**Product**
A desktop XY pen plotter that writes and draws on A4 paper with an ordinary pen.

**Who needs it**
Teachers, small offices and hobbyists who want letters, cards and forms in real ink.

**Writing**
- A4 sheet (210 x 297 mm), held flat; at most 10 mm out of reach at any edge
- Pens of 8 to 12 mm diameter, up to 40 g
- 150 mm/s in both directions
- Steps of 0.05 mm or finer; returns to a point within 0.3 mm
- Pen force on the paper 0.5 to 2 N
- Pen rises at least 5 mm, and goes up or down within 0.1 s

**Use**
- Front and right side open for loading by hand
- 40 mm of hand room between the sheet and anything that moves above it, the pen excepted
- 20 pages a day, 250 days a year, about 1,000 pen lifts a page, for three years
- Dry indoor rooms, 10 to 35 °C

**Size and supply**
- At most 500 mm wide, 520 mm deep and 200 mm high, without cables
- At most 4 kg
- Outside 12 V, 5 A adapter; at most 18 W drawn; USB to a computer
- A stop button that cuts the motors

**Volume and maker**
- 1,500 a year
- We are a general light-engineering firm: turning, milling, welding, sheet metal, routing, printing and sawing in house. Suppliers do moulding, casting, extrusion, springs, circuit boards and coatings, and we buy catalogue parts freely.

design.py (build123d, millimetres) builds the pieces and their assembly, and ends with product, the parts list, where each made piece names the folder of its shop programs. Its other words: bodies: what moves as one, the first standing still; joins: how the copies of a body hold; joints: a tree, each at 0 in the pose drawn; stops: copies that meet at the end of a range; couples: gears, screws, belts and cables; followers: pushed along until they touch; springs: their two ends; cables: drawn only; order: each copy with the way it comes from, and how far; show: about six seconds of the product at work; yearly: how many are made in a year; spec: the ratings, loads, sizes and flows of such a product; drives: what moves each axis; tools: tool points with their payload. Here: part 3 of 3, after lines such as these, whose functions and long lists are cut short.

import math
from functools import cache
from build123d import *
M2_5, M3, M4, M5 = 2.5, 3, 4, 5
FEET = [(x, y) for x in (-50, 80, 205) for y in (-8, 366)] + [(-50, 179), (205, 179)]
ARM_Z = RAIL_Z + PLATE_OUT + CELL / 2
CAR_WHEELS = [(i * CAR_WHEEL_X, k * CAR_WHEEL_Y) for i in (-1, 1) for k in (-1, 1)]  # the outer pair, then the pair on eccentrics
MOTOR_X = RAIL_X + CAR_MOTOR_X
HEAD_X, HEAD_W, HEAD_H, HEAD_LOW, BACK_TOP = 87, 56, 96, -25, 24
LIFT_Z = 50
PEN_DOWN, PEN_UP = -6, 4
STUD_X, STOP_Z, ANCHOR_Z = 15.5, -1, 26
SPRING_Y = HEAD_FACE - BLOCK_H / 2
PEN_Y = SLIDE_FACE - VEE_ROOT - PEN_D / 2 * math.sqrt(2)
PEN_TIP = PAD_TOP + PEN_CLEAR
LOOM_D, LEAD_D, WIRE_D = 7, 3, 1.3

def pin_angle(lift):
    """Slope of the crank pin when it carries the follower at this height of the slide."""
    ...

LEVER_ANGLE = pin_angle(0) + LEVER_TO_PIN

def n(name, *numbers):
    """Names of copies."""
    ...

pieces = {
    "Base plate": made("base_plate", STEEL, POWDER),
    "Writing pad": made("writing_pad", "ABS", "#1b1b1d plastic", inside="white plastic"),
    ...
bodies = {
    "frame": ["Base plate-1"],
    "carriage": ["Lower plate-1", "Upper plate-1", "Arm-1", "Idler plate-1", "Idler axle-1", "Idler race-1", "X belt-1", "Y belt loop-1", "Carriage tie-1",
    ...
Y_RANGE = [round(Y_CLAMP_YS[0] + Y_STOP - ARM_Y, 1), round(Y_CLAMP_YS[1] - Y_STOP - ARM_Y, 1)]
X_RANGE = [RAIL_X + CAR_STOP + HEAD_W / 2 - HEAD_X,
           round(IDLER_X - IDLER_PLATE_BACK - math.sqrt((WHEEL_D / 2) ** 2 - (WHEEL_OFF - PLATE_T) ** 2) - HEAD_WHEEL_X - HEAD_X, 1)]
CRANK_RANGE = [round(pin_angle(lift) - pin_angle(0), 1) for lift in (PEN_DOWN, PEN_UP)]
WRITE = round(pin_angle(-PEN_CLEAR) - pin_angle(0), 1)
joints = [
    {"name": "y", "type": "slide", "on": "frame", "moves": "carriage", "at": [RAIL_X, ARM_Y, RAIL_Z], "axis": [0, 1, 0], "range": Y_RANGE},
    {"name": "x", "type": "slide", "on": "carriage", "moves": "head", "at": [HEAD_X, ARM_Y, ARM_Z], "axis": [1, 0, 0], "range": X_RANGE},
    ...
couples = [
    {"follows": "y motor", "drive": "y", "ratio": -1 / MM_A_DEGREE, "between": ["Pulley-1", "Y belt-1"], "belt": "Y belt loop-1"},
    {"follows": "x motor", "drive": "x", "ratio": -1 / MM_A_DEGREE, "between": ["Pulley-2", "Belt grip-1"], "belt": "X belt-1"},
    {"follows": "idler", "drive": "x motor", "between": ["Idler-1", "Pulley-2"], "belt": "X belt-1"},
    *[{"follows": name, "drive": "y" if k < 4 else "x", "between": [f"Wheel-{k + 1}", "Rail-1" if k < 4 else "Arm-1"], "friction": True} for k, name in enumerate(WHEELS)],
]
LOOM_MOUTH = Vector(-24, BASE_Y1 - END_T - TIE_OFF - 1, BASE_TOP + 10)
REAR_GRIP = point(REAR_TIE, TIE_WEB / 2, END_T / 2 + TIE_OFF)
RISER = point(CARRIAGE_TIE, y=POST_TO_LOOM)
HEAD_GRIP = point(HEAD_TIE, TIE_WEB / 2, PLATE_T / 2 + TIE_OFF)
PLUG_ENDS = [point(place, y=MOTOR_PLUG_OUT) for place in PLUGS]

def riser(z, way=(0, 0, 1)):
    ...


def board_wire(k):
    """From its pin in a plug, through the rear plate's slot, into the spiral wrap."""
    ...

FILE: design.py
TO_CARRIAGE = [["frame", list(LOOM_MOUTH), [-1, 0, 0]],
               ["frame", REAR_GRIP, [-1, 0, 0]],
               ["frame", [-155, 350, 15], [-0.9, -0.45, 0]],
               ["carriage", [-255, RISER[1] + 65, 20], [0, -1, 0]],  # the loop is long enough for the carriage's whole way to the front
               ["carriage", [RISER[0] - 28, RISER[1], 32], [1, -0.1, 0.1]]]
UP_CARRIAGE = [riser(62), riser(ARM_Z)]
TO_HEAD = [riser(150),
           ["carriage", [-100, RISER[1], 255], [0.85, 0, 0.5]],
           ["head", [HEAD_GRIP[0] - 45, HEAD_GRIP[1], 180], [0.65, 0, -0.75]],
           ["head", [*HEAD_GRIP[:2], 122], [0, 0, -1]],
           ["head", HEAD_GRIP, [0, 0, -1]]]
UNDER_NUT = [["head", [HEAD_X + x, PLUG_ENDS[2][1], ARM_Z + 6], [1, 0, 0]] for x in (-24, -13)]  # between the wheel's lock nut and the belt clamp


def lead(*through):
    """A motor's four wires: inside the spiral wrap, then in their own sleeve to the plug."""
    return {"d": LEAD_D, "finish": "black plastic", "through": list(through)}


cables = [
    *[board_wire(k) for k in range(12)],
    {"d": LOOM_D, "finish": "black plastic", "through": TO_CARRIAGE + UP_CARRIAGE + TO_HEAD},  # spiral wrap, drawn smooth
    lead(*TO_CARRIAGE, ["carriage", [MOTOR_X - 12, RISER[1] + 16, 23], [1, 0, -0.3]], ["carriage", PLUG_ENDS[0], [0, -1, 0]]),  # Y motor
    lead(*TO_CARRIAGE, *UP_CARRIAGE, ["carriage", [MOTOR_X - 5, RISER[1] + 14, 120], [0.4, 0.2, 1]], ["carriage", PLUG_ENDS[1], [0, -1, 0]]),  # X motor
    lead(*TO_CARRIAGE, *UP_CARRIAGE, *TO_HEAD, *UNDER_NUT, ["head", PLUG_ENDS[2], [0, 0, 1]]),  # lift motor
]

STANDOFF_COPIES = n("Standoff", 1, 2, 3, 4) + n("Cover standoff", 1, 2)
ABOVE, BELOW, AHEAD, BEHIND, OUTBOARD, INBOARD = (0, 0, 1), (0, 0, -1), (0, -1, 0), (0, 1, 0), (-1, 0, 0), (1, 0, 0)


def put(copies, way=None, travel=30, **more):
    step = {"put": [copies] if isinstance(copies, str) else copies, **more}
    return {**step, "from": list(way), "travel": travel} if way else step


def group(name, *steps):
    return {"group": name, "steps": list(steps)}


def motor(name, k):
    return [f"{name} {part}-{k}" for part in ("caps", "stack", "bolts", "rotor")]


def wheels(*numbers):
    return [put([f"{part}-{k}" for part in ("Wheel", "Bearing outer", "Bearing inner")], ABOVE if k <= len(CAR_WHEELS) else BEHIND, 40) for k in numbers]


def radial(angle):
    return math.cos(math.radians(angle)), 0, math.sin(math.radians(angle))


# No liquid thread locker is used, for it cracks acrylic: pulley screws, lever screw and idler axle come with a dry nylon patch.
# Torques keep the acrylic under 10 MPa: axles 0.8 N m, the arm's screws 0.5, the idler plate's 0.3, M3 0.2, M2.5 0.1, knurled nuts by finger.
# Before the gantry goes on the base, the upper plate is pushed against its outer axles and the arm is set square to the rail with a try square;
# its two screws are tightened through the lower plate. Later it is squared again by the outer screw alone, which lies beyond the base's edge.
# Both belts are set to 15 N: the Y belt is clamped at the front, pulled by its tail and clamped at the rear; the X belt by sliding the idler plate.
order = [
    put("Base plate-1"),
    put(n("Foot", *range(1, len(FEET) + 1)), BELOW),
    put("Writing pad-1", ABOVE),
    put("Paper guide-1", ABOVE),
    put(n("Sunk screw M3x10", 1, 2), ABOVE),
    put(["Clamp base-1", "Clamp jaw-1", "Clamp spring-1", "Clamp lever-1"], ABOVE),
    put(n("Screw M3x6", 1, 2) + n("Screw M3x8", 1, 2), ABOVE),
    put(n("Nut M3", 1, 2, 3, 4, 5, 6), BELOW),
    group("x drive", put(motor("Motor", 2)), put("Pulley-2", BELOW), put("Pulley screw-3", INBOARD, 10), put("Pulley screw-4", BEHIND, 10)),
    group("back", put("Back plate-1"), put(n("Belt grip", 1, 2), AHEAD, 15)),
    group("rear end", put("Rear plate-1"), put(STANDOFF_COPIES, AHEAD, 10), put("Grommet-1", BEHIND, 10)),
    group("arm",
          put("Arm-1"), put("Slot nut-4", OUTBOARD, 80), put("Slot nut-3", OUTBOARD), put("Upper plate-1", BELOW),
          put(n("Arm bridge", 1, 2), BELOW), put(n("Screw M5x12", 5, 6), BELOW),
          put(n("Nylon post", 3, 4, 5, 6), ABOVE), put("@x drive", ABOVE), put(n("Screw M3x25", 4, 5, 6, 7), BELOW, 40)),
    group("gantry",
          put("Lower plate-1"), put(motor("Motor", 1), BELOW), put(n("Screw M3x8", 3, 4, 5, 6), ABOVE), put("Pulley-1", ABOVE),
          put("Pulley screw-1", INBOARD, 10), put("Pulley screw-2", BEHIND, 10),
          put(n("Eccentric washer", 1, 2), ABOVE), put(n("Eccentric", 1, 2), ABOVE), put(n("Large washer", 1, 2, 3, 4), BELOW),
          put(n("Carriage axle", 1, 2, 3, 4), BELOW, 50), put(n("Large washer", 11, 12), ABOVE, 45), put(n("Wheel spacer", 1, 2), ABOVE, 45),
          put(n("Thin shim", 1, 2, 3, 4), ABOVE, 40), *wheels(1, 2, 3, 4), put(n("Thin shim", 8, 9, 10, 11), ABOVE), put(n("Axle nut", 1, 2, 3, 4), ABOVE),
          put(n("Large washer", 17, 18, 19, 20), ABOVE), put("@arm", ABOVE), put(n("Knurled nut", 1, 2, 3, 4), ABOVE),
          put("Rail-1", AHEAD, 440), put(["Y belt-1", "Y belt loop-1"], in_place="threaded"),
          put("Slot nut-1", AHEAD, 60), put("Slot nut-2", BEHIND, 40), put("Front plate-1", AHEAD), put("@rear end", BEHIND),
          put(n("Screw M5x12", 1, 2), AHEAD), put(n("Screw M5x12", 3, 4), BEHIND), put(n("Belt screw", 1, 2), OUTBOARD),
          put(n("Thin nut M4", 1, 2), ABOVE), put(n("Levelling screw", 1, 2), ABOVE)),
    put("@gantry", ABOVE),
    put(n("Screw M5x10", 1, 2, 3, 4), ABOVE),
    put(n("Nut M5", 1, 2, 3, 4), BELOW),
    group("crank", put("Crank hub-1"), put("Crank pin-1", radial(pin_angle(0)))),
    group("slide",
          put("Slide plate-1"), put("Follower-1", BEHIND), put("Follower screw-1", BEHIND), put("Nut M2.5-2", BEHIND), put("Spring post-2", BEHIND),
          put("V block-1", AHEAD), put(n("Large washer M3", 1, 2), BEHIND), put(n("Screw M3x10", 1, 2), BEHIND),
          put("Stop screw-1", AHEAD), put("Nut M3-9", BEHIND), put("Pen bracket-1", INBOARD), put(n("Screw M3x6", 6, 7), INBOARD)),

    group("head",
          put("Head plate-1"), put(motor("Lift motor", 1), BEHIND), put(n("Screw M3x8", 7, 8, 9, 10), AHEAD),
          put(["Ball rail-1", "Ball block-1"], AHEAD), put("Rail screw-1", AHEAD, aside={"Ball block-1": [0, 0, 2]}),
          put("Rail screw-2", AHEAD, aside={"Ball block-1": [0, 0, -13.5]}), put(n("Nut M3", 7, 8), BEHIND), put("Nut M2.5-1", AHEAD), put("Spring post-1", AHEAD),
          put("@crank", AHEAD), put("Lever screw-1", radial(LEVER_ANGLE)), put("Eccentric washer-4", BEHIND), put("Eccentric-4", BEHIND),
          put(n("Large washer", 8, 9, 10), AHEAD), put(n("Head axle", 1, 2, 3), AHEAD, 50), put(n("Large washer", 15, 16), BEHIND, 45),
          put(n("Wheel spacer", 5, 6), BEHIND, 45), put(n("Thin shim", 12, 13, 14), BEHIND, 40), *wheels(5, 6, 7), put(n("Thin shim", 5, 6, 7), BEHIND),
          put(n("Wheel spacer", 3, 4) + ["Eccentric-3"], BEHIND), put(n("Large washer", 13, 14) + ["Eccentric washer-3"], BEHIND), put("@back", BEHIND),
          put(n("Large washer", 5, 6, 7), BEHIND), put(n("Lock nut", 1, 2, 3), BEHIND),
          put("@slide", AHEAD), put(n("Washer M3", 1, 2, 3, 4), AHEAD), put(n("Block screw", 1, 2, 3, 4), AHEAD), put("Pen spring-1", OUTBOARD)),
    put("@head", INBOARD, 220),
    group("idler",
          put("Idler plate-1"), put("Idler axle-1", ABOVE), put("Nut M5-5", BELOW), put("Shim-1", BELOW), put(["Idler-1", "Idler race-1"], BELOW),
          put("Shim-2", BELOW), put("Nut M5-6", BELOW)),
    put("Slot nut-5", INBOARD),
    put("@idler", ABOVE),
    put("Screw M5x10-5", ABOVE),
    put(["X belt-1", *n("X belt end", 1, 2)], in_place="threaded"),
    put(n("Washer M2.5", 1, 2), BEHIND),
    put("Belt clamp-1", BEHIND),
    put(n("Grip screw", 1, 2), BEHIND),
    group("controller", put("Controller-1"), put(n("Board socket", 1, 2, 3), BEHIND)),
    put("@controller", BEHIND),
    put(n("Screw M3x6", 3, 4, 5), BEHIND),
    put(n("Board plug", 1, 2, 3), INBOARD, 10),
    put(["Cover spacer-1", *n("Nylon post", 1, 2)], BEHIND),
    put("Cover-1", BEHIND),
    put(n("Screw M3x25", 1, 2, 3), BEHIND),
    put(n("Motor plug", 1, 2), BEHIND, 10),
    put("Motor plug-3", BELOW, 10),
    put(["Rear tie-1", "Carriage tie-1", "Head tie-1"], in_place="tied"),
    put(["Pen barrel-1", "Pen point-1", "Pen cap-1"], ABOVE, 150),
    put("Thumb screw-1", AHEAD),
]

product = {
    "name": "Cantilever A4 writing machine",
    "yearly": 1500,
    "pieces": pieces,
    "bodies": bodies,
    "joins": [
        # Feet and pad come with an adhesive film.
        *[[foot, "Base plate-1", "glue"] for foot in n("Foot", *range(1, len(FEET) + 1))],
        ["Writing pad-1", "Base plate-1", "glue"],
        ["Crank pin-1", "Crank hub-1", "press"],
        *[[standoff, "Rear plate-1", "press"] for standoff in STANDOFF_COPIES],
        *[[f"Board socket-{k}", "Controller-1", "solder"] for k in (1, 2, 3)],
        *[[f"Board plug-{k}", f"Board socket-{k}", "press"] for k in (1, 2, 3)],
        *[[f"Motor plug-{k + 1}", motor, "press"] for k, motor in enumerate(["Motor caps-1", "Motor caps-2", "Lift motor caps-1"])],
        ["Rear tie-1", "Rear plate-1", "tie"], ["Carriage tie-1", "Nylon post-6", "tie"], ["Head tie-1", "Back plate-1", "tie"],
    ],
    "joints": joints,
    "stops": [
        {"joint": "y", "at": Y_RANGE[0], "between": ["Wheel-1", "Belt screw-1"]},
        {"joint": "y", "at": Y_RANGE[1], "between": ["Wheel-2", "Belt screw-2"]},
        {"joint": "x", "at": X_RANGE[0], "between": ["Back plate-1", "Upper plate-1"]},
        {"joint": "x", "at": X_RANGE[1], "between": ["Wheel-6", "Idler plate-1"]},
        {"joint": "z", "at": PEN_DOWN, "between": ["Stop screw-1", "Head plate-1"]},
        {"joint": "z", "at": PEN_UP, "between": ["Stop screw-1", "Head plate-1"]},
    ],
    "couples": couples,
    "followers": [{"joint": "z", "between": ["Follower-1", "Crank pin-1"], "toward": -1}],
    "springs": [{"copy": "Pen spring-1", "from": ["head", [HEAD_X - STUD_X, SPRING_Y, ARM_Z + ANCHOR_Z + M2_5 / 2]],
                 "to": ["slide", [HEAD_X - STUD_X, SPRING_Y, ARM_Z + LIFT_Z - M2_5 / 2]]}],
    # At 0.8 A the belt motors hold 0.16 N m, which is 25 N on the 20-tooth pulley; just under half of that is used.
    "drives": [
        {"joint": "y", "by": ["Motor stack-1", "Motor rotor-1"], "rated": 12, "peak": 25, "speed": 150},
        {"joint": "x", "by": ["Motor stack-2", "Motor rotor-2"], "rated": 12, "peak": 25, "speed": 150},
        {"joint": "lift", "by": ["Lift motor stack-1", "Lift motor rotor-1"], "rated": 0.11, "peak": 0.22, "speed": 700},
    ],
    "tools": [{"on": "Pen point-1", "at": [HEAD_X, PEN_Y, PEN_TIP], "payload_kg": 0.04}],
    "cables": cables,
    "order": order,
    "show": [
        {"move": {"x": -60, "y": 120, "lift": 10}, "seconds": 1.2},
        {"move": {"lift": WRITE}, "seconds": 0.3},
        {"move": {"x": 110}, "seconds": 1.2},
        {"move": {"x": -60, "y": -110}, "seconds": 1.8},
        {"move": {"x": 110}, "seconds": 1.2},
        {"move": {"lift": CRANK_RANGE[1]}, "seconds": 0.3},
        {"move": {"x": 0, "y": 0, "lift": 0}, "seconds": 1},
    ],
    "spec": {"grams": 3500, "volts": 12, "watts": 16.5,
             "work": [{"drive": "lift", "by": "motor", "out": "z", "travel": PEN_UP - PEN_DOWN, "newtons": 2, "rated": 110}]},
}
